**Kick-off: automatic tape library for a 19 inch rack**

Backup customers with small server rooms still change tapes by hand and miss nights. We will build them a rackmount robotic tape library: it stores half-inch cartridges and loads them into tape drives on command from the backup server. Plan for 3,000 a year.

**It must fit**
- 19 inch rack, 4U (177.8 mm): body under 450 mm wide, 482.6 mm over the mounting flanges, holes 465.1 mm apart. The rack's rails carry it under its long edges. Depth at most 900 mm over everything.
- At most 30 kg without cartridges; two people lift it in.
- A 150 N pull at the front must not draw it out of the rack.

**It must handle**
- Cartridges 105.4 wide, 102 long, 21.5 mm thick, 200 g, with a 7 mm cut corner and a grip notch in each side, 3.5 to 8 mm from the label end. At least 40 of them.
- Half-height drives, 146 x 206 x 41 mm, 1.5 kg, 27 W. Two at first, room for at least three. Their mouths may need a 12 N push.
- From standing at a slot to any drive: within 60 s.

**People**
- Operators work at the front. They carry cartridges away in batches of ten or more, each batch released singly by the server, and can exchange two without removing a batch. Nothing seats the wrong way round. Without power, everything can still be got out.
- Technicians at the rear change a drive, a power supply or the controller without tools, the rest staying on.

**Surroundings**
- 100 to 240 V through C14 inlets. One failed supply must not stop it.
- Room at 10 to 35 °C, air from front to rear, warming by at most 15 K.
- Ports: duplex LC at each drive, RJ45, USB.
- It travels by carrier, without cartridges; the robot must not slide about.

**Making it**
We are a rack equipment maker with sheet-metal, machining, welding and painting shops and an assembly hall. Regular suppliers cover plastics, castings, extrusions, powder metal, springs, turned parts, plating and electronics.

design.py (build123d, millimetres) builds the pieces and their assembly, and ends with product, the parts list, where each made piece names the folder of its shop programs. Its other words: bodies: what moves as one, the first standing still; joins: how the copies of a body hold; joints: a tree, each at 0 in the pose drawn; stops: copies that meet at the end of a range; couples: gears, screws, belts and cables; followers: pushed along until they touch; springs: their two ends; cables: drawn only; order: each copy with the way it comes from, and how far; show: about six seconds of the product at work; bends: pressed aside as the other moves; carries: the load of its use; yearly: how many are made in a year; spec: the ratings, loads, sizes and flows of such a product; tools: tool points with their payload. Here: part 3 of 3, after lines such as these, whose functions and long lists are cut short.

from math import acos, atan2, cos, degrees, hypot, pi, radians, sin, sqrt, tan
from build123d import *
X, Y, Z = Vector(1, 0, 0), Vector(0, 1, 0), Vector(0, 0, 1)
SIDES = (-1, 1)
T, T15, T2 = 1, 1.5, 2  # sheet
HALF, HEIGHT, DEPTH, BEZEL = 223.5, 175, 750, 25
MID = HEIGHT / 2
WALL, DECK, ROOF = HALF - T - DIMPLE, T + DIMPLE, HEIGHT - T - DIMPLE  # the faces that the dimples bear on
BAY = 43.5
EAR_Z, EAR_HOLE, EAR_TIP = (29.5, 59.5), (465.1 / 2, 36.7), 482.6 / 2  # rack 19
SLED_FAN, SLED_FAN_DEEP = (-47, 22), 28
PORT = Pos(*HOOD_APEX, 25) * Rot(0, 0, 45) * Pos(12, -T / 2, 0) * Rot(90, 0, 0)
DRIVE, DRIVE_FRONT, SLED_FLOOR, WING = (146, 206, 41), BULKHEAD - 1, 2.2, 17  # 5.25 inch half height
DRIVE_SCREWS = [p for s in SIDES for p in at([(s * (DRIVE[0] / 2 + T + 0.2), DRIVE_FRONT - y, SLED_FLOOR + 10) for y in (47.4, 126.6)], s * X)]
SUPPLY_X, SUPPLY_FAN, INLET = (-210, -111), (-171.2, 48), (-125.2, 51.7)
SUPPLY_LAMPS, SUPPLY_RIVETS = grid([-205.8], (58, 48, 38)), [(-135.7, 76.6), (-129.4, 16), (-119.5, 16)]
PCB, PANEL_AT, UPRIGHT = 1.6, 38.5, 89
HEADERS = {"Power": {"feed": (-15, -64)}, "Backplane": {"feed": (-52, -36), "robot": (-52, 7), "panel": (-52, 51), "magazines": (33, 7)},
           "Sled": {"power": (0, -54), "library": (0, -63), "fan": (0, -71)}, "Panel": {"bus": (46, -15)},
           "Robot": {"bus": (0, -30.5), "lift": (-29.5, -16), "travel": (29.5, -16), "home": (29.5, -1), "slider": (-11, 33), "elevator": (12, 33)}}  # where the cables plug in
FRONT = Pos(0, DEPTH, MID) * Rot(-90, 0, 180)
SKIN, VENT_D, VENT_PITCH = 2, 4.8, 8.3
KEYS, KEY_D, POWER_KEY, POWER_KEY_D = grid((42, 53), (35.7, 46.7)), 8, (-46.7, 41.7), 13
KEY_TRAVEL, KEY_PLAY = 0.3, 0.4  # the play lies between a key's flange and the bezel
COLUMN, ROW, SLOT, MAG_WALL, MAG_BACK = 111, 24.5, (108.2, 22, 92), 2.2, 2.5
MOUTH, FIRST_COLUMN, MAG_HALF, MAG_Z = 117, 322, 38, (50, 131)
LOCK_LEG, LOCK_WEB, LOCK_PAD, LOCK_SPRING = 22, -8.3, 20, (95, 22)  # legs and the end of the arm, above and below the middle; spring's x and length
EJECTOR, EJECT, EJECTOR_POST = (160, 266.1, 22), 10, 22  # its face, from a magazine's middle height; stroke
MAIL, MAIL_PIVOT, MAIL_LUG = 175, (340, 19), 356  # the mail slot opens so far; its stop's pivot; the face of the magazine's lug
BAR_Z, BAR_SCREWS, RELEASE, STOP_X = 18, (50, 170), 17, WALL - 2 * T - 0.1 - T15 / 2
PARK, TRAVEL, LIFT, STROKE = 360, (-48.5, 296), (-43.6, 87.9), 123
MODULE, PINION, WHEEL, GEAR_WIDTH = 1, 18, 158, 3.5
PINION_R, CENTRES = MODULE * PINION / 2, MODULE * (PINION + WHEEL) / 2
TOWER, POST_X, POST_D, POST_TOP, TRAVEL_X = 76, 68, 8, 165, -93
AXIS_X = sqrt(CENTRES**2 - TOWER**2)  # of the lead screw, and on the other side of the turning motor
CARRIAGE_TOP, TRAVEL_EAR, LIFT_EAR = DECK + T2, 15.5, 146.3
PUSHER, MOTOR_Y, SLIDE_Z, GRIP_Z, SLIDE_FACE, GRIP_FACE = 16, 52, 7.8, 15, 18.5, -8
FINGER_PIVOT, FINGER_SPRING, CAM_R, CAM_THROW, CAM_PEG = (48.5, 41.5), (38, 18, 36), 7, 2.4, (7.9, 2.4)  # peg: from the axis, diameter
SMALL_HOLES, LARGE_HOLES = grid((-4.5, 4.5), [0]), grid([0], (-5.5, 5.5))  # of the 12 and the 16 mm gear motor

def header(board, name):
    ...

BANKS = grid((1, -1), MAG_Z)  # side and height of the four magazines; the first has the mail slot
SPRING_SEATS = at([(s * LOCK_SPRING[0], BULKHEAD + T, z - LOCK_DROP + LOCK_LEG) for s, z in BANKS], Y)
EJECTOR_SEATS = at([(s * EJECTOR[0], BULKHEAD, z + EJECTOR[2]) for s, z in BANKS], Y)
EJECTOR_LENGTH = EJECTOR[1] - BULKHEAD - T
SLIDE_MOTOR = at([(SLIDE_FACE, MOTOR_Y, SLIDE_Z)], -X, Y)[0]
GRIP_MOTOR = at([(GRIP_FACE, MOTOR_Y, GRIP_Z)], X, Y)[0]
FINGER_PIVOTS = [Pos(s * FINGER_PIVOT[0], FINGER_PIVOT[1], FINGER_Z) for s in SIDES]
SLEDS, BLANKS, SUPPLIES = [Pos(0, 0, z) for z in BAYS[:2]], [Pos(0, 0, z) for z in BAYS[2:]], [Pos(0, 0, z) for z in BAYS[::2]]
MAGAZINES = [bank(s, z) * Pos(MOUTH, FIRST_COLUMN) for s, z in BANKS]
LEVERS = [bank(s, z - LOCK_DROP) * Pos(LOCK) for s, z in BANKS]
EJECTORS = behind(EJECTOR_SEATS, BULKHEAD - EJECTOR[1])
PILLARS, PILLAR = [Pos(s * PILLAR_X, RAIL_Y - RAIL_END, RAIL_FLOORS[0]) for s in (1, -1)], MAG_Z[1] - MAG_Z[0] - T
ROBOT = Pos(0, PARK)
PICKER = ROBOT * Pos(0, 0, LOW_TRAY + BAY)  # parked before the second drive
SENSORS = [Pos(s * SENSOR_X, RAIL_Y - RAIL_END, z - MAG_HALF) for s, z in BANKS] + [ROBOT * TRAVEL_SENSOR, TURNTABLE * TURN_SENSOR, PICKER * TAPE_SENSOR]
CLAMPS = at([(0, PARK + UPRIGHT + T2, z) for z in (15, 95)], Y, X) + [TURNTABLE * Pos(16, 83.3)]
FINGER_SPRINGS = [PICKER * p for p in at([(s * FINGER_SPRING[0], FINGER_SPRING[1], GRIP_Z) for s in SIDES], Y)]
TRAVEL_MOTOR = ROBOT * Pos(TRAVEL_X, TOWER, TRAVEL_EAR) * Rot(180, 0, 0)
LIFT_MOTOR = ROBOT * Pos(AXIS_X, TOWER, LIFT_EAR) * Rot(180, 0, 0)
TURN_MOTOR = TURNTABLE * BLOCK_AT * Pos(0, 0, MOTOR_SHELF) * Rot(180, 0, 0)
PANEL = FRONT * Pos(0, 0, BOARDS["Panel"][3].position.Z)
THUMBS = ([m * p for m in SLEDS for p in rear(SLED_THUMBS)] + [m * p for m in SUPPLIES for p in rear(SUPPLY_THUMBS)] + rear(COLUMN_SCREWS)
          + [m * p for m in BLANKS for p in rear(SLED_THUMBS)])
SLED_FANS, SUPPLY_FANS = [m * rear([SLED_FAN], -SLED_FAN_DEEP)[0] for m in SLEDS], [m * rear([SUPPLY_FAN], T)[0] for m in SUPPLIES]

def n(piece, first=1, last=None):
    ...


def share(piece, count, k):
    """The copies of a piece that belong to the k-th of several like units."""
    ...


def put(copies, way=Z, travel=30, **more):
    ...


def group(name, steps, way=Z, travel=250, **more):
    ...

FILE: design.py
def members(steps):
    """All copies that these steps put."""
    return [c for step in steps for c in (members(step["steps"]) if "steps" in step else step["put"]) if c[0] != "@"]


def thumbs(first, last):
    return [put(n("Ferrule", k) + n("Thumbscrew", k), -Y) for k in range(first, last + 1)]

def sled_steps(k):
    port_way, rivets = -PORT.z_axis.direction, share("Sled rivet", 11, k)
    return [put(f"Sled face-{k}"), *thumbs(2 * k - 1, 2 * k),
            *group(f"port {k}", [put(f"Port hood-{k}"), put(f"Optical port-{k}", port_way, 60)], Y, 60),
            *group(f"tray {k}", [put(f"Sled tray-{k}"), put(share("Standoff", 2, 6 + k) + n("Port standoff", k), -Z)], Y, 60), put(f"Port screw-{k}"),
            put(rivets[::2], -Y), put(rivets[1::2], -Y), put(share("Face screw", 3, k), -Y), put(f"Handle-{k}", -Y), put(share("Handle screw", 2, k), Y, 12),
            put([f"Sled fan-{k}", f"Sled fan rotor-{k}"], -Y), put(f"Fan guard-{k}", -Y), put(share("Guard screw", 4, k), -Y, 45),
            put(f"Fan duct-{k}", Y), put(f"Tape drive-{k}", Z, 60), put(n("Drive screw", 4 * k - 3, 4 * k - 2), -X), put(n("Drive screw", 4 * k - 1, 4 * k), X),
            *group(f"sled board {k}", [put(f"Sled board-{k}"), put(f"Plug-{k}")], Z, 40), put(share("Board screw", 2, 6 + k))]


def supply_steps(k):
    return [put(f"Supply face-{k}"), *thumbs(3 * k + 2, 3 * k + 4), put([f"Supply fan-{k}", f"Supply fan rotor-{k}"], Y), put(f"Mains inlet-{k}", Y),
            put(share("Supply screw", 4, k) + share("Inlet screw", 2, k), -Y), put(share("Supply nut", 6, k), Y), put([f"{colour} lamp-{k}" for colour in ("Blue", "Amber", "Green")], Y),
            put(f"Supply-{k}", Y, 40), put(share("Supply rivet", 3, k), -Y)]


def blank_steps(k):
    return [put(f"Drive blank-{k}"), *thumbs(11 + 2 * k, 12 + 2 * k), put(f"Blank baffle-{k}", Y), put(share("Blank rivet", 6, k), -Y)]


MAGAZINE_COPIES, BAR_COPIES = n("Magazine", 1, 2) + n("Right magazine", 1, 2), ["Release bar-1", "Right release bar-1"]


def magazine_steps(k):
    out = X if k < 3 else -X
    front = [put(copy, Y) for copy in (["Magazine front-1"], ["Badge front-1", "Badge-1"], ["Magazine front-2"], ["Magazine front-3"])[k - 1]]
    return [put(MAGAZINE_COPIES[k - 1]), put(share("Slot spring", 4, k), path=[[0, -2.2, 0], list(50 * out)]), put(share("Spring screw", 4, k), out), *front, put(share("Front screw", 4, k), Y)]


def rail_steps(level):
    """Both rails of the lower (1) or the upper (2) level."""
    return [step for k, s in ((level, 1), (level + 2, -1)) for step in
            (put(f"Magazine rail-{k}", path=[[0, 0, 6.5], [0, -2, 0], [-4.5 * s, 0, 0], [0, 0, 200]]), put(share("Rail screw", 3, k), s * X), put(f"Sensor-{k}"), put(f"Sensor screw-{k}"))]


JACK_COPIES = ["Network jack-1", "Service jack-1", "USB socket-1"]
CONTROLLER_STEPS = [put("Controller tray-1"), put(n("Tray standoff", 1, 4), -Z), *group("controller board", [put("Controller board-1"), put(JACK_COPIES + ["Plug-3"])], Z, 40),
                    put(n("Board screw", 17, 20)), *group("controller face", [put("Controller face-1"), *thumbs(11, 12)], -Y, 30), put(n("Tray rivet", 1, 2), -Y)]
KEY_COPIES = n("Key", 1, 4) + ["Power key-1"]
PANEL_STEPS = [put("Panel board-1"), put(["Display-1"] + n("Panel lamp", 1, 4), Y), *[put(n("Switch", k) + n("Plunger", k), Y) for k in range(1, 6)]]
SLIDER_STEPS = [put("Slider-1"), put(n("Insert", 1, 2)), put(["Slide motor-1", "Slide shaft-1"], path=[[11, 0, 0], [0, 0, 30]]), put(n("Motor screw", 5, 6), path=[[-5, 0, 0], [0, 0, 30]]),
                put(["Grip motor-1", "Grip shaft-1"], path=[[-11, 0, 0], [0, 0, 30]]), put(n("Motor screw", 7, 8), path=[[5, 0, 0], [0, 0, 30]]),
                put("Pinion-3", path=[[-3.6, 0, 0], [0, 0, 30]]), put("Cam-1", path=[[6.8, 0, 0], [0, 0, 30]]), put("Barcode reader-1"), put(n("Reader screw", 1, 2)),
                put("Sensor-7"), put("Slider screw-1"), put(n("Finger", 1, 2)), put(n("Pivot screw", 2, 3)), put(n("Finger spring", 1, 2))]
ELEVATOR_STEPS = [put("Picker-1"), *group("slider", SLIDER_STEPS, Y, 80), put("Turntable-1", -Z), put(n("Table screw", 1, 4), -Z), put("Elevator-1", -Z), put("Pivot screw-1"),
                  put(n("Ball bush", 1, 2) + ["Nut block-1", "Sensor-6", "Cable clamp-3"]),
                  *group("turn drive", [put("Motor block-1"), put(["Turn motor-1", "Turn shaft-1"]), put(n("Motor screw", 3, 4), -Z), put("Pinion-2", -Z)], Z, 60),
                  put(n("Block screw", 1, 8) + ["Sensor screw-6"]), put("Cartridge-1", Z, 50)]
ROBOT_STEPS = [put("Carriage-1"), put(n("Standoff", 9, 12), -Y), put(["Travel motor-1", "Travel shaft-1"]), put(n("Travel motor screw", 1, 2), -Z), put("Pinion-1", -Z),
               put(n("Post", 1, 2) + ["Sensor-5"]), put(n("Post screw", 1, 2), -Z), put("Sensor screw-5"), put(n("Cable clamp", 1, 2), Y), put("Robot board-1", Y), put(n("Board screw", 9, 12), Y),
               *group("elevator", ELEVATOR_STEPS, Z, 150),
               *group("lift drive", [put("Yoke-1"), put(["Lift motor-1", "Lead screw-1"], Z, 180), put(n("Motor screw", 1, 2), -Z)], Z, 180), put(n("Post screw", 3, 4)),
               put(n("Shoe", 1, 2), -X), put(n("Shoe", 3, 4), X)]
TRACK_STEPS = [*group("rack track", [put("Track-1"), put("Travel rack-1"), put(n("Rack screw", 1, 5))], -X, 30), put("Track-2", X)]
BULKHEAD_STEPS = [put("Bulkhead-1"), put(n("Standoff", 1, 8), Y), put(n("Ejector standoff", 1, 4), -Y), *[put(n(piece, 1, 4), Y, 40) for piece in ("Ejector spring", "Ejector", "Ejector screw")]]
DRAWN_OUT = [{copy: [0, 850, 0] for copy in members(magazine_steps(k))} for k in (1, 2, 3, 4)]
ORDER = [put("Base-1"), *group("bezel", [put("Bezel-1"), put(KEY_COPIES, -Y), *group("panel", PANEL_STEPS, -Y, 40), put(n("Panel screw", 1, 4), -Y)], Y, 40),
         put(n("Bezel screw", 1, 4), -Y), *group("robot", ROBOT_STEPS + TRACK_STEPS, path=[[0, 0, 3], [0, -45, 0], [0, 0, 200]]), put(n("Floor screw", 9, 18), -Z),
         *rail_steps(1), put(n("Pillar", 1, 2)), *rail_steps(2), put(n("Pillar screw", 1, 2)),
         put(BAR_COPIES[0], path=[[-20, 0, 0], [0, 0, 200]]), put(BAR_COPIES[1], path=[[20, 0, 0], [0, 0, 200]]), put(n("Bar screw", 1, 2), -X), put(n("Bar screw", 3, 4), X),
         *group("bulkhead", BULKHEAD_STEPS, path=[[0, -22, 0], [0, 0, 200]]), put("Wall screw-5", -X), put("Wall screw-6", X),
         *[step for k in (1, 2, 3, 4) for step in group(f"magazine {k}", magazine_steps(k), Y, 520)],
         put("Mail stop-1", path=[[0, 0, 5], [-10, 0, 0], [0, 0, 10], [0, 560, 0]], aside=DRAWN_OUT[0]), put("Stop screw-1", -X, aside=DRAWN_OUT[0]),
         *[put(f"Lock lever-{k}", path=[[0, 0, 2], [-20 * s, 0, 0], [0, 0, -1.5], [-128 * s, 0, 0], [0, 0, 8 if z < MID else -8], [0, -100, 0], [0, 0, 200]], aside=DRAWN_OUT[k - 1])
           for k, (s, z) in enumerate(BANKS, 1)],
         put(n("Lock pin", 1, 2), Z, 180), *[put(f"Lock spring-{k}", path=[[-30 * s, 0, 0], [0, 0, 200]]) for k, (s, _) in enumerate(BANKS, 1)],
         *group("backplane", [put("Backplane-1"), put(n("Socket", 1, 5), -Y)], -Y, 60), *group("power board", [put("Power board-1"), put(n("Socket", 6, 7), -Y)], -Y, 60),
         put(n("Board screw", 1, 8), -Y), put("Supply shelf-1", Z, 120), put(n("Wall screw", 1, 2), -X), put("Left wall-1", path=[[25, 0, 0], [0, 0, 200]]), put(n("Wall screw", 3, 4), X),
         put("Right wall-1", -Y, 250), put(n("Floor screw", 1, 8), -Z),
         put("Left ear-1", -X), put("Right ear-1", X), put("Cover-1", path=[[0, -6, 0], [0, 0, 200]]), put(n("Cover screw", 1, 8)), put(n("Cover screw", 9, 12), -X), put(n("Cover screw", 13, 16), X),
         put(n("Ear screw", 1, 2), -X), put(n("Ear screw", 3, 4), X),
         *[step for k in (1, 2) for step in group(f"supply {k}", supply_steps(k), -Y) + group(f"sled {k}", sled_steps(k), -Y) + group(f"blank {k}", blank_steps(k), -Y, 40)],
         *group("controller", CONTROLLER_STEPS, -Y), put(n("Cover plate", 1, 2) + ["Lock plate-1"], -Y), put(n("Plate screw", 1, 6), -Y), put("Shipping lock-1", Z, 50)]


def fixed(steps):
    """The copies of a module that don't turn in it."""
    return [c for c in members(steps) if not c.startswith("Thumbscrew") and "rotor" not in c]


MODULES = {"sled 1": (sled_steps(1), (1, 2)), "sled 2": (sled_steps(2), (3, 4)), "supply 1": (supply_steps(1), (5, 6, 7)), "supply 2": (supply_steps(2), (8, 9, 10)),
           "control module": (CONTROLLER_STEPS, (11, 12))}  # steps, thumbscrews
FANS = {f"{unit} {k}": (f"{unit.title()} fan rotor-{k}", places[k - 1]) for unit, places in (("sled", SLED_FANS), ("supply", SUPPLY_FANS)) for k in (1, 2)}
SHAFTS = {"travel": ["Travel shaft-1", "Pinion-1"], "lift": ["Lead screw-1"], "turn": ["Turn shaft-1", "Pinion-2"], "slide": ["Slide shaft-1", "Pinion-3"], "grip": ["Grip shaft-1", "Cam-1"]}
BODIES = {"frame": ["Base-1"], **{name: fixed(steps) for name, (steps, _) in MODULES.items()},
          **{f"thumbscrew {k}": n("Thumbscrew", k) for k in range(1, 13)}, **{f"{unit} fan": [rotor] for unit, (rotor, _) in FANS.items()},
          **{f"magazine {k}": members(magazine_steps(k)) for k in (1, 2, 3, 4)}, **{f"key {k + 1}": [cap, f"Plunger-{k + 1}"] for k, cap in enumerate(KEY_COPIES)},
          **{f"lock {k}": n("Lock lever", k) for k in (1, 2, 3, 4)}, **{f"ejector {k}": n("Ejector", k) for k in (1, 2, 3, 4)}, "mail stop": ["Mail stop-1"],
          **{f"release {k}": [bar] for k, bar in enumerate(BAR_COPIES, 1)}, **{f"{name} shaft": some for name, some in SHAFTS.items()},
          "carriage": ["Carriage-1", "Yoke-1", "Robot board-1", "Travel motor-1", "Lift motor-1", "Sensor-5", "Sensor screw-5", *n("Shoe", 1, 4), *n("Post", 1, 2), *n("Post screw", 1, 4),
                       *n("Standoff", 9, 12), *n("Board screw", 9, 12), *n("Travel motor screw", 1, 2), *n("Motor screw", 1, 2), *n("Cable clamp", 1, 2)],
          "elevator": ["Elevator-1", "Nut block-1", "Motor block-1", "Turn motor-1", "Pivot screw-1", "Sensor-6", "Sensor screw-6", "Cable clamp-3",
                       *n("Ball bush", 1, 2), *n("Block screw", 1, 8), *n("Motor screw", 3, 4)],
          "picker": ["Picker-1", "Turntable-1", *n("Table screw", 1, 4)],
          "slider": ["Slider-1", "Slide motor-1", "Grip motor-1", "Barcode reader-1", "Sensor-7", "Slider screw-1", "Cartridge-1",
                     *n("Insert", 1, 2), *n("Pivot screw", 2, 3), *n("Finger spring", 1, 2), *n("Motor screw", 5, 8), *n("Reader screw", 1, 2)],
          **{f"finger {k}": n("Finger", k) for k in (1, 2)}}

# Millimetres or degrees of each axis for one degree of its motor
ROLL, LEAD = radians(PINION_R), 0.7
RATIOS = {"travel": ROLL, "lift": -LEAD / 360, "turn": -PINION / WHEEL, "slide": ROLL}
RANGES = {"travel": TRAVEL, "lift": LIFT, "turn": (-90, 90), "slide": (0, STROKE)}
UNDO = 8 * 360


def motors(**axes):
    """The motors' angles that bring these axes to their values."""
    return {f"{name} motor": value / RATIOS[name] for name, value in axes.items()}


def joint(name, kind, on, moves, place, axis, travel=None, **more):
    return {"name": name, "type": kind, "on": on, "moves": moves, "at": list(place.position), "axis": list(axis), **({"range": sorted(travel)} if travel else {}), **more}


def axis_motor(name, on, place, axis, **more):
    return joint(f"{name} motor", "hinge", on, f"{name} shaft", place, axis, [v / RATIOS[name] for v in RANGES[name]], **more)


# A tap on lock 1 opens the mail slot: the ejector pushes magazine 1 past its hook, and the mail stop ends it at MAIL. While the lock stays pressed it comes right out
JOINTS = [joint("travel", "slide", "frame", "carriage", ROBOT, Y, TRAVEL), axis_motor("travel", "carriage", TRAVEL_MOTOR, Z, after=motors(turn=90)),
          joint("lift", "slide", "carriage", "elevator", PICKER * Pos(POST_X, TOWER), Z, LIFT), axis_motor("lift", "carriage", LIFT_MOTOR, Z, holds_by=["Lead screw-1", "Nut block-1"]),
          joint("turn", "hinge", "elevator", "picker", PICKER, Z, RANGES["turn"]), axis_motor("turn", "elevator", TURN_MOTOR, Z),
          joint("slide", "slide", "picker", "slider", PICKER * Pos(0, MOTOR_Y), -Y, RANGES["slide"]), axis_motor("slide", "slider", PICKER * SLIDE_MOTOR, X),
          joint("grip motor", "hinge", "slider", "grip shaft", PICKER * GRIP_MOTOR, X, (0, 180)),
          *[joint(f"finger {k}", "hinge", "slider", f"finger {k}", PICKER * FINGER_PIVOTS[k - 1], s * Z, (0, 8)) for k, s in enumerate(SIDES, 1)],  # the cam opens them by 6; no stop ends their range
          *[joint(name, "slide", "frame", name, THUMBS[screws[0] - 1], -Y, (0, 240), comes_out=True, after={f"thumbscrew {k}": UNDO for k in screws}) for name, (_, screws) in MODULES.items()],
          *[joint(f"thumbscrew {k}", "screw", name, f"thumbscrew {k}", THUMBS[k - 1], -Y, (0, UNDO), pitch=0.5, comes_out=True) for name, (_, screws) in MODULES.items() for k in screws],
          *[joint(f"{unit} fan", "hinge", unit, f"{unit} fan", place, Y) for unit, (_, place) in FANS.items()],
          *[joint(f"key {k + 1}", "slide", "frame", f"key {k + 1}", PANEL * Pos(p), -Y, (0, KEY_TRAVEL)) for k, p in enumerate(KEYS + [POWER_KEY])],
          *[joint(f"release {k}", "slide", "frame", f"release {k}", Pos(s * (WALL - 2), BAR_SCREWS[0], BAR_Z), Y, (0, RELEASE)) for k, s in ((1, 1), (2, -1))],
          *[joint(f"lock {k}", "hinge", "frame", f"lock {k}", LEVERS[k - 1], s * Z, (0, 15)) for k, (s, _) in enumerate(BANKS, 1)],
          joint("mail stop", "hinge", "frame", "mail stop", Pos(WALL - 3, *MAIL_PIVOT), X, (0, 3.5)),
          *[joint(f"ejector {k}", "slide", "frame", f"ejector {k}", place, Y, (0, EJECT)) for k, place in enumerate(EJECTORS, 1)],
          *[joint(f"magazine {k}", "slide", "frame", f"magazine {k}", MAGAZINES[k - 1], Y, (0, 500), comes_out=True, after={f"release {(k + 1) // 2}": RELEASE}) for k in (1, 2, 3, 4)]]


def made(material, finish, *names, **more):
    return {name: {"folder": name.lower().replace(" ", "_"), "material": material, "finish": finish, **more} for name in names}


def thread(male, d, pitch, start, end):
    return {"male": male, "d": d, "pitch": pitch, "from": list(start), "to": list(end)}


def tapped(places, d, pitch, depth):
    return [thread(False, d, pitch, p.position, (p * Pos(0, 0, -depth)).position) for p in places]


def bought(what, *names, **more):
    return {name: {"bought": what, **more} for name in names}


def unit(what, finish, material, grams, *names, **more):
    return bought(what, *names, finish=finish, material=material, grams=grams, **more)


def gear_motor(what, name, shaft, grams, screws=SMALL_HOLES, d=1.6, pitch=0.35, **more):
    return {**unit(what, "steel", "steel", grams, name, threads=tapped(map(Pos, screws), d, pitch, 3.5)), **unit(what, "steel", "stainless steel 303", 14 if more else 0.7, shaft, **more)}


STEEL, ZINC, SHELL, ACETAL, BLACK = "galvanised steel DX51D", "zinc steel", "PC-ABS V0", "acetal (POM)", "black plastic"
THUMB, SWITCH = "self-clinching captive panel screw M3", "tactile switch 6 x 6 x 5, 3.5 N, spring return"
SMALL_FAN, LARGE_FAN = "fan 40 x 28 12 V 4 W 16 CFM 220 Pa, with tacho", "fan 60 x 15 12 V 2 W 20 CFM 50 Pa"
PIECES = {
    **made(STEEL, ZINC, "Base", "Left wall", "Right wall", "Bulkhead", "Supply shelf", "Magazine rail", "Cover plate", "Lock plate", "Shipping lock", "Drive blank", "Blank baffle",
           "Sled face", "Sled tray", "Port hood", "Fan guard", "Supply face", "Controller face", "Controller tray", "Lock lever", "Release bar", "Right release bar", "Mail stop",
           "Carriage", "Yoke", "Picker", "Finger"),
    **made(STEEL, "#3b393b paint", "Cover"), **made("steel DC01", "black paint", "Left ear", "Right ear"),
    **made("aluminium 6063-T6", "aluminium", "Handle", "Track"), **made("aluminium 5052-H32", "aluminium", "Badge", "Elevator"),
    **made("hardened shaft steel", "steel", "Post"), **made("stainless steel 303", "stainless steel", "Lock pin"),
    **made("stainless spring steel 301", "stainless steel", "Slot spring", flexible=True), **made("stainless steel 304", "stainless steel", "Lock spring", "Ejector spring", "Finger spring"),
    **made(SHELL, "#9c969c plastic", "Bezel", "Magazine front", "Badge front"), **made(SHELL, "#d4d2d6 plastic", "Key", "Power key"), **made(SHELL, "#252527 plastic", "Magazine", "Right magazine", "Fan duct"),
    **made(ACETAL, "white plastic", "Travel rack", "Turntable", "Shoe", "Nut block", "Motor block", "Slider", "Ejector"), **made("sintered steel", "steel", "Pinion", "Cam"),
    **made("FR4", "green", "Controller board", "Backplane", "Power board", "Sled board", "Robot board", "Panel board"),
    **bought("ISO7045 M3x5", "Cover screw", finish="blackened steel"), **bought("ISO7045 M3x5", "Floor screw", "Plate screw", "Face screw", "Board screw", "Port screw"),
    **bought("ISO7380 M3x5", "Rail screw", "Wall screw", "Ear screw", "Drive screw", "Pillar screw", "Ejector screw", finish=ZINC), **bought("ISO7380 M3x6", "Block screw", "Sensor screw", finish=ZINC),
    **bought("ISO7045 M3x20", "Supply screw"), **bought("ISO7045 M3x10", "Inlet screw"), **bought("ISO4032 M3 thread lock", "Supply nut"),
    **bought("ISO7380 M3x8 thread lock", "Handle screw", "Post screw", finish=ZINC), **bought("ISO7045 M3x35", "Guard screw"),
    **bought("ISO7045 M2x8 thread lock", "Rack screw"), **bought("ISO7045 M2x4 thread lock", "Travel motor screw"),
    **bought("ISO7045 M2x3 thread lock", "Table screw"), **bought("ISO7045 M1.6x4 thread lock", "Motor screw"),
    **bought("TAPPING 2.9x9.5", "Bezel screw", "Slider screw"), **bought("TAPPING 2.9x6.5", "Panel screw"), **bought("TAPPING 2.2x6.5", "Spring screw", "Reader screw", "Front screw"),
    **bought("STANDOFF M3x6", "Standoff"), **bought("STANDOFF M3x8", "Tray standoff"), **bought("STANDOFF M3x18", "Port standoff"), **bought("STANDOFF M3x22", "Ejector standoff"),
    **bought("INSERT M3x4", "Insert"), **unit("flanged linear ball bush LMH8UU", "steel", "steel", 33, "Ball bush"),
    **unit("hexagon spacer M3 x 80, male and female", ZINC, "steel", 16, "Pillar", threads=[thread(True, 3, 0.5, (0, 0, 0), (0, 0, -6)), *tapped([Pos(0, 0, PILLAR)], 3, 0.5, 8)]),

    **unit("convergent reflective photo sensor 3.3 V, logic output, 2 to 8 mm, blind beyond 12", BLACK, "PC", 1, "Sensor"), **unit("self-adhesive flat cable clamp", "white plastic", "PA6", 0.4, "Cable clamp"),
    **bought("LED 3", "Blue lamp", finish="#28304a plastic"), **bought("LED 3", "Amber lamp", finish="#8a6216 plastic"), **bought("LED 3", "Green lamp", "Panel lamp", finish="#2f7a38 plastic"),
    **unit("low-head shoulder screw 4 x 1.7, M3, thread lock", "stainless steel", "stainless steel 303", 0.7, "Bar screw", "Pivot screw", "Stop screw", threads=[thread(True, 3, 0.5, (0, 0, 0), (0, 0, -3))]),
    **unit("blind rivet 2.4 x 5, ISO 15979", ZINC, "steel", 0.2, "Blank rivet", "Sled rivet", "Supply rivet", "Tray rivet", set=True),
    **unit(THUMB, ZINC, "steel", 2, "Ferrule"), **unit(THUMB, "#6a86e0 plastic", "steel", 3, "Thumbscrew", threads=[thread(True, 3, 0.5, (0, 0, 0), (0, 0, -4))]),
    **unit(SMALL_FAN, BLACK, "PBT-GF30", 35, "Sled fan"), **unit(SMALL_FAN, BLACK, "PBT-GF30", 10, "Sled fan rotor"),
    **unit(LARGE_FAN, BLACK, "PBT-GF30", 32, "Supply fan"), **unit(LARGE_FAN, BLACK, "PBT-GF30", 12, "Supply fan rotor"),
    **unit("LTO-6 half-height tape drive, Fibre Channel, 5 V and 12 V, 27 W", "aluminium", "aluminium", 1500, "Tape drive", threads=tapped([p * Pos(0, 0, -T - 0.2) for p in DRIVE_SCREWS], 3, 0.5, 5)),
    **unit("the drive's port board: SFP+ cage and connector, 8 Gb module with duplex LC, flat twin-axial lead", "nickel", "zinc", 25, "Optical port"),
    **unit("enclosed power supply 100-240 V to 12 V 160 W, fused, 0 V earthed, with OR-ing diode, a signal for good output and fan, and blind-mate plug", ZINC, "steel", 950, "Supply"),
    **unit("IEC C14 mains inlet 250 V 10 A", BLACK, "PA6 V0", 12, "Mains inlet"),
    **unit("RJ45 jack with magnetics", "nickel", "brass", 6, "Network jack"), **unit("RJ11 jack", BLACK, "PBT-GF30 V0", 3, "Service jack"), **unit("USB-A socket", "nickel", "brass", 2, "USB socket"),
    **unit("blind-mate plug 2 x 6, right angle, earth pins make first, 3 A a pin", BLACK, "PBT-GF30 V0", 3, "Plug"), **unit("blind-mate socket 2 x 6, 3 A a pin, float 0.5", BLACK, "PBT-GF30 V0", 3, "Socket"),
    **unit("graphic LCD 128 x 64, I2C, 3.3 V, with backlight", "#6f9a1c plastic", "glass", 22, "Display"),
    **unit(SWITCH, BLACK, "PA6", 0.2, "Switch"), **unit(SWITCH, BLACK, "PA6", 0.1, "Plunger"), **unit("barcode reader module 3.3 V 0.3 W", BLACK, "PC", 8, "Barcode reader"),
    **gear_motor("gear motor 16 mm 12 V 3 W 90 rpm 0.2 Nm with encoder", "Travel motor", "Travel shaft", 30, LARGE_HOLES, 2, 0.4),
    **gear_motor("gear motor 12 mm 12 V 2 W 750 rpm 0.012 Nm with encoder and M4 lead screw", "Lift motor", "Lead screw", 12, threads=[thread(True, 4, LEAD, (0, 0, 1), (0, 0, LIFT_EAR - DECK - 0.5))]),
    **{name: piece for axis in ("Turn", "Slide", "Grip") for name, piece in gear_motor("gear motor 12 mm 12 V 2 W 40 rpm 0.2 Nm with encoder", f"{axis} motor", f"{axis} shaft", 12).items()},
    **unit("LTO tape cartridge", "#24343c plastic", "PC", 200, "Cartridge", prop=True),
}


def joins(kind, copies, host):
    return [[copy, host, kind] for copy in copies]


JOINS = [*[j for k in (1, 2) for j in joins("press", share("Ferrule", 2, k), f"Sled face-{k}") + joins("press", n("Ferrule", 3 * k + 2, 3 * k + 4), f"Supply face-{k}")
           + joins("press", share("Ferrule", 2, 6 + k), f"Drive blank-{k}") + joins("press", share("Standoff", 2, 6 + k), f"Sled tray-{k}") + joins("press", n("Port standoff", k), f"Sled tray-{k}")
           + joins("glue", [f"{colour} lamp-{k}" for colour in ("Blue", "Amber", "Green")], f"Supply face-{k}")
           + joins("solder", n("Plug", k), f"Sled board-{k}") + joins("stake", share("Sled rivet", 11, k)[:9], f"Sled tray-{k}") + joins("stake", share("Sled rivet", 11, k)[9:], f"Port hood-{k}")
           + joins("stake", share("Blank rivet", 6, k), f"Blank baffle-{k}") + joins("stake", share("Supply rivet", 3, k), f"Supply-{k}")],
         *joins("stake", n("Tray rivet", 1, 2), "Controller tray-1"),
         *joins("press", n("Ferrule", 11, 12), "Controller face-1"), *joins("press", n("Tray standoff", 1, 4), "Controller tray-1"), *joins("press", n("Standoff", 1, 8) + n("Ejector standoff", 1, 4), "Bulkhead-1"),
         *joins("press", n("Standoff", 9, 12), "Carriage-1"), *joins("solder", JACK_COPIES + ["Plug-3"], "Controller board-1"), *joins("solder", n("Socket", 1, 5), "Backplane-1"),
         *joins("solder", n("Socket", 6, 7), "Power board-1"), *joins("solder", ["Display-1"] + n("Panel lamp", 1, 4) + n("Switch", 1, 5), "Panel board-1"),
         *[[*some[::-1], "glue"] for some in SHAFTS.values() if len(some) > 1], *joins("press", n("Insert", 1, 2), "Slider-1"),
         *joins("glue", n("Cable clamp", 1, 2), "Carriage-1"), ["Cable clamp-3", "Elevator-1", "glue"], ["Badge-1", "Badge front-1", "glue"], ["Shipping lock-1", "Lock plate-1", "rests"]]


def coils(name, body, places, start, end):
    """Springs along the z of these places, each from body to the k-th body of that name."""
    return [{"copy": f"{name} spring-{k}", "from": [body, list((p * Pos(0, 0, start)).position)], "to": [f"{name.lower()} {k}", list((p * Pos(0, 0, end)).position)]} for k, p in enumerate(places, 1)]


def wire(d, colour, stations):
    points = [p for _, p in stations]
    steps = [b - a for a, b in zip(points, points[1:])]
    headings = [(a * a.length + b * b.length).normalized() for a, b in zip(steps[:1] + steps, steps + steps[-1:])]
    return {"d": d, "finish": f"{colour} plastic", "through": [[body, list(p), list(h)] for (body, p), h in zip(stations, headings)]}


def ribbon(cores, d, stations):
    """Cores side by side; a station is a body, a point, and the step from core to core."""
    return [wire(d, colour, [(body, p + step * (k - (cores - 1) / 2)) for body, p, step in stations]) for k, colour in enumerate(["red", "black", *["grey"] * (cores - 2)])]


def on(body, place, step, *points):
    return [(body, (place * Pos(p)).position, (place * Pos(step)).position - place.position) for p in points]


def plugged(body, place, board, name, step, back=False):
    """A cable's two stations in its header."""
    return on(body, place * header(board, name), step, *[(0, 0, -z if back else PCB + z) for z in (0, 14 if back else 8)])


def supply_wires(k):
    body, place, (x, z), fan = f"supply {k}", SUPPLIES[k - 1], INLET, SUPPLY_FAN[0] + 27
    mains = {"brown": [(x - 2, 21, z + 7), (x - 5, 40, z + 7), (x - 5, 58, 24)], "blue": [(x - 2, 21, z - 7), (x + 1, 40, z - 7), (x + 1, 58, 24)],
             "green": [(x + 2, 21, z), (x + 5, 32, z), (SUPPLY_X[1] - T, 38, z)]}
    return [*[wire(2, colour, [(body, (place * Pos(p)).position) for p in points]) for colour, points in mains.items()],
            *ribbon(2, 1, on(body, place, 1.1 * X, (fan, 16, 30), (fan, 42, 33), (fan, 55, 24))),
            *[w for x, z in SUPPLY_LAMPS for w in ribbon(2, 1, on(body, place, 2 * X, (x, 6, z), (x, 40, z), (x, 20 + z, 24)))]]


def sled_wires(k):
    body, place, (x, z), back = f"sled {k}", SLEDS[k - 1], SLED_FAN, DRIVE_FRONT - DRIVE[1]
    return [*ribbon(4, 1.6, plugged(body, place, "Sled", "power", 3.9 * X) + on(body, place, 1.7 * X, (80, 55, 41), (80, 32, 40)) + on(body, place, 1.7 * Z, (76, 15, 33), (62, 14, 32), (60, back, 32))),
            *ribbon(5, 0.8, plugged(body, place, "Sled", "library", 2 * X) + on(body, place, 0.9 * X, (88, 48, 36), (86, 30, 28)) + on(body, place, 0.9 * Z, (76, 15, 24), (68, 15, 24), (66, back, 24))),
            *ribbon(3, 1, plugged(body, place, "Sled", "fan", 2 * X) + on(body, place, 1.1 * Z, (92, 25, 37), (70, 8, 39), (x + 32, 12, 37), (x + 24, back - 1.1, z), (x + 17, back - 1.1, z), (x + 17.5, 5, z), (x + 17.8, -2, z))),
            *ribbon(6, 0.6, on(body, place * PORT, 0.7 * X, (0, -4, -40), (0, -4, -43)) + on(body, place, 0.7 * X, (7, back, 21)))]


def robot_wires(name, stations, cores=6):
    return ribbon(cores, 0.8, plugged("carriage", ROBOT, "Robot", name, 2 * Y if HEADERS["Robot"][name][0] > 0 else -2 * Y) + stations)


def flex(name, lane, cores, stations):
    """Cores of a flat cable: from the robot's board through the carriage's clamp, then a rolling loop to the elevator's."""
    return ribbon(cores, 0.4, plugged("carriage", ROBOT * Pos(lane, 0), "Robot", name, CORE) + on("carriage", CLAMPS[1], CORE, (lane, 3, 1.8), (lane, -3, 1.8), (lane + 8, -14, -2))
                  + on("elevator", CLAMPS[2], CORE, (lane, 2, 22), (lane, 2.5, 1.8), (lane, -3, 1.8)) + stations)


def to_slider(lane, cores, x, y, z):
    """On from the elevator's clamp, in creased folds that follow turn and stroke behind the slider, to the posts on its tail."""
    return flex("slider", lane, cores, on("elevator", PICKER, CORE, (16 + lane, 78, 12), (10 + lane, 76, 24)) + on("slider", PICKER, CORE, (lane, 70, 22), (lane / 2, 66, 12), (lane, 63, 24), (x, y + 4, 23), (x, y, z)))


def floor_run(name, step, down, x, *points):
    """From the backplane down beside the drives' mouths, then bonded to the floor under the carriage."""
    way = [(down, 245, 68 + HEADERS["Backplane"][name][1]), (down, 245, 14), (down - 5, 248, 3.5), (x + 14, 262, 1.9), (x, 285, 1.9), *points]
    return plugged("frame", Pos(), "Backplane", name, step * X, True) + on("frame", Pos(), min(step, 1.5) * X, *way)


ACROSS = [(-130, 249, 6.5), (-104, 248, 6), (-86, 237, 3), (0, 237, 3), (72, 237, 3)]  # along the foot of the bulkhead


def feed(s):
    """From the power board to the backplane, behind the lock lever's tail: two pairs at 6.5 A a pin, and between them the supplies' two signals."""
    way = [Vector(-146, 249, 12) + s * 1.5 * X, *[Vector(p) + s * 3 * Y for p in ACROSS], *[Vector(p) + s * 1.5 * X for p in ((86, 235, 12), (88, 235, 27), (90, 243, 38))]]
    ends = [plugged("frame", Pos(4.2 * s, 0), board, "feed", 5.5 * Y, True) for board in ("Power", "Backplane")]
    return ribbon(2, 2.8 if s else 1, ends[0] + on("frame", Pos(), 3 * Y if s else 1.1 * Z, *way) + ends[1][::-1])


def sensor_wires(k):
    down = [(176, 250, 62)] if k != 1 else []  # in front of the lower lock lever's swing
    across = [(176, 250, 8), (130, 251, 6.5), (104, 248, 6), *ACROSS[::-1], (-176, 250, 8)] if k > 1 else []
    return ribbon(3, 0.8, plugged("frame", Pos(), "Backplane", "magazines", 2 * X, True) + on("frame", Pos(0, 0, 3), 0.9 * X, *down, *across) + on("frame", SENSORS[k], 0.9 * X, (-7.5, -9, 5), (-7.5, -3, 5)))


CORE = 0.5 * X
CABLES = [*[w for k in (1, 2) for w in supply_wires(k) + sled_wires(k)], *[w for s in (-1, 0, 1) for w in feed(s)], *[w for k in range(4) for w in sensor_wires(k)],
          *ribbon(8, 0.5, floor_run("robot", 1, 62, 0, (0, 590, 1.9), (0, 606, 6), (0, 590, 10)) + on("carriage", CLAMPS[0], X, (0, 3, 1.8), (0, -3, 1.8)) + plugged("carriage", ROBOT, "Robot", "bus", -X)[:1]),
          *ribbon(4, 1.4, floor_run("panel", 2.5, 70, 25, (25, 735, 1.9), (27, 752, 4), (35, 766, 9), (50, 769, 25), (55, 766, 80)) + plugged("frame", FRONT, "Panel", "bus", 2.5 * X)[::-1]),
          *robot_wires("travel", on("carriage", ROBOT, 0.9 * Z, (-70, 103, 45), (-79.5, 99, 52), (-79.7, 91, 58)) + on("carriage", ROBOT, 0.9 * X, (-87, 86, 64)) + on("carriage", TRAVEL_MOTOR, 0.9 * X, (0, 0, -50), (0, 0, -42))),
          *robot_wires("lift", on("carriage", ROBOT, 0.9 * X, (24, 104, 70), (26, 97, 110), (28, 93, 140), (AXIS_X - 4, TOWER + 12, 152), (AXIS_X, TOWER + 5, 155))),
          *robot_wires("home", on("carriage", ROBOT, 0.9 * Z, (0, 106, 30), (70, 101, 20), (79.5, 98, 21), (79.7, 92, 22)) + on("carriage", SENSORS[4], 0.9 * X, (-7.5, 0, 16), (-7.5, 0, 10)), 3),
          *flex("elevator", -4, 6, on("elevator", TURN_MOTOR, 0.5 * Y, (30, -7, -12), (12, -1, -22), (6, 0, -22))),
          *flex("elevator", -1, 3, on("elevator", SENSORS[5], CORE, (-16, 0, 14), (-7.5, 0, 10))),
          *to_slider(4, 6, SLIDE_FACE + 22, MOTOR_Y, SLIDE_Z + 5), *to_slider(-4, 6, GRIP_FACE - 22, MOTOR_Y, GRIP_Z + 5), *to_slider(-1, 4, -7, 27, 13.5), *to_slider(1, 3, 22, 22, 12.5)]

product = {
    "name": "4U rackmount tape library",
    "yearly": 3000,
    "pieces": PIECES,
    "bodies": BODIES,
    "joins": JOINS,
    "joints": JOINTS,
    "stops": [*[{"joint": "travel", "at": end, "between": ["Carriage-1", "Base-1"]} for end in TRAVEL],
              {"joint": "lift", "at": LIFT[0], "between": ["Elevator-1", "Carriage-1"]}, {"joint": "lift", "at": LIFT[1], "between": ["Ball bush-2", "Yoke-1"]},
              *[{"joint": "turn", "at": end, "between": ["Turntable-1", "Elevator-1"]} for end in RANGES["turn"]],
              *[{"joint": "slide", "at": end, "between": ["Slider-1", stop]} for end, stop in zip(RANGES["slide"], ("Turntable-1", "Picker-1"))],
              *[{"joint": "grip motor", "at": end, "between": ["Cam-1", "Slider-1"]} for end in (0, 180)],
              *[{"joint": f"ejector {k}", "at": EJECT, "between": [f"Ejector-{k}", f"Ejector screw-{k}"]} for k in (1, 2, 3, 4)],
              *[{"joint": f"release {k}", "at": end, "between": [bar, f"Bar screw-{2 * k}"]} for k, bar in enumerate(BAR_COPIES, 1) for end in (0, RELEASE)]],
    "couples": [{"follows": name, "drive": f"{name} motor", "ratio": RATIOS[name], "between": two} for name, two in
                (("travel", ["Travel rack-1", "Pinion-1"]), ("lift", ["Nut block-1", "Lead screw-1"]), ("turn", ["Turntable-1", "Pinion-2"]), ("slide", ["Turntable-1", "Pinion-3"]))],
    "followers": [*[{"joint": f"finger {k}", "between": [f"Finger-{k}", "Cam-1"], "toward": -1} for k in (1, 2)],
                  *[{"joint": f"lock {k}", "between": [f"Lock lever-{k}", BAR_COPIES[k > 2]], "toward": -1} for k in (1, 2, 3, 4)],
                  {"joint": "mail stop", "between": ["Mail stop-1", "Lock lever-1"], "toward": -1},
                  *[{"joint": f"ejector {k}", "between": [f"Ejector-{k}", shell], "toward": 1} for k, shell in enumerate(MAGAZINE_COPIES, 1)]],
    "springs": [*coils("Finger", "slider", FINGER_SPRINGS, 0, FINGER_SPRING[2] - FINGER_SPRING[1]), *coils("Lock", "frame", SPRING_SEATS, 0, LOCK_SPRING[1]),
                *coils("Ejector", "frame", EJECTOR_SEATS, T, T + EJECTOR_LENGTH - SKIN)],
    "bends": [["Slot spring-6", "Cartridge-1"]],
    "cables": CABLES,
    "carries": [{"on": [shell], "newtons": 24} for shell in MAGAZINE_COPIES],
    "order": ORDER,
    "show": [{"light": True, "move": {**motors(turn=90, travel=FIRST_COLUMN + COLUMN - PARK, lift=MAG_Z[1] - MAG_Z[0] - BAY), **{f"{name} fan": 720 for name in FANS}}, "seconds": 1.2},
             {"move": motors(slide=STROKE), "seconds": 0.6}, {"move": motors(slide=0), "seconds": 0.6}, {"move": motors(turn=0, travel=0, lift=0), "seconds": 1.2},
             {"move": motors(slide=STROKE), "seconds": 0.6}, {"move": {"grip motor": 180, "release 1": RELEASE}, "seconds": 0.4},
             {"move": {"magazine 1": 300, "magazine 2": 300, "thumbscrew 1": UNDO, "thumbscrew 2": UNDO}, "seconds": 1}, {"move": {"sled 1": 150}, "seconds": 0.8}],
    "spec": {"size": [2 * EAR_TIP, 808, HEIGHT], "grams": 24000, "volts": 230, "watts": 130,  # work: the lift's newtons come on top of the elevator's own weight
             "mates": [["Left ear-1", "rack 19 4U"], ["Mains inlet-1", "C14"], ["Network jack-1", "RJ45 jack"], ["Optical port-1", "LC adapter"], ["Sled fan-1", "fan 40"]],
             "work": [{"drive": f"{name} motor", "by": "motor", "out": name, "travel": travel, "newtons": newtons, "rated": rated}
                      for name, travel, newtons, rated in (("travel", 330, 3, 200), ("lift", 130, 3, 12), ("slide", 110, 15, 200))],
             "swap": {"pull": [0, -1, 0], "grip": "Handle-1", "release": "thumbscrew 1", "tools": False, "undo": n("Thumbscrew", 1, 2)},
             "air": {"in": [0, 1, 0], "watts": 110, "rise": 12}},
}
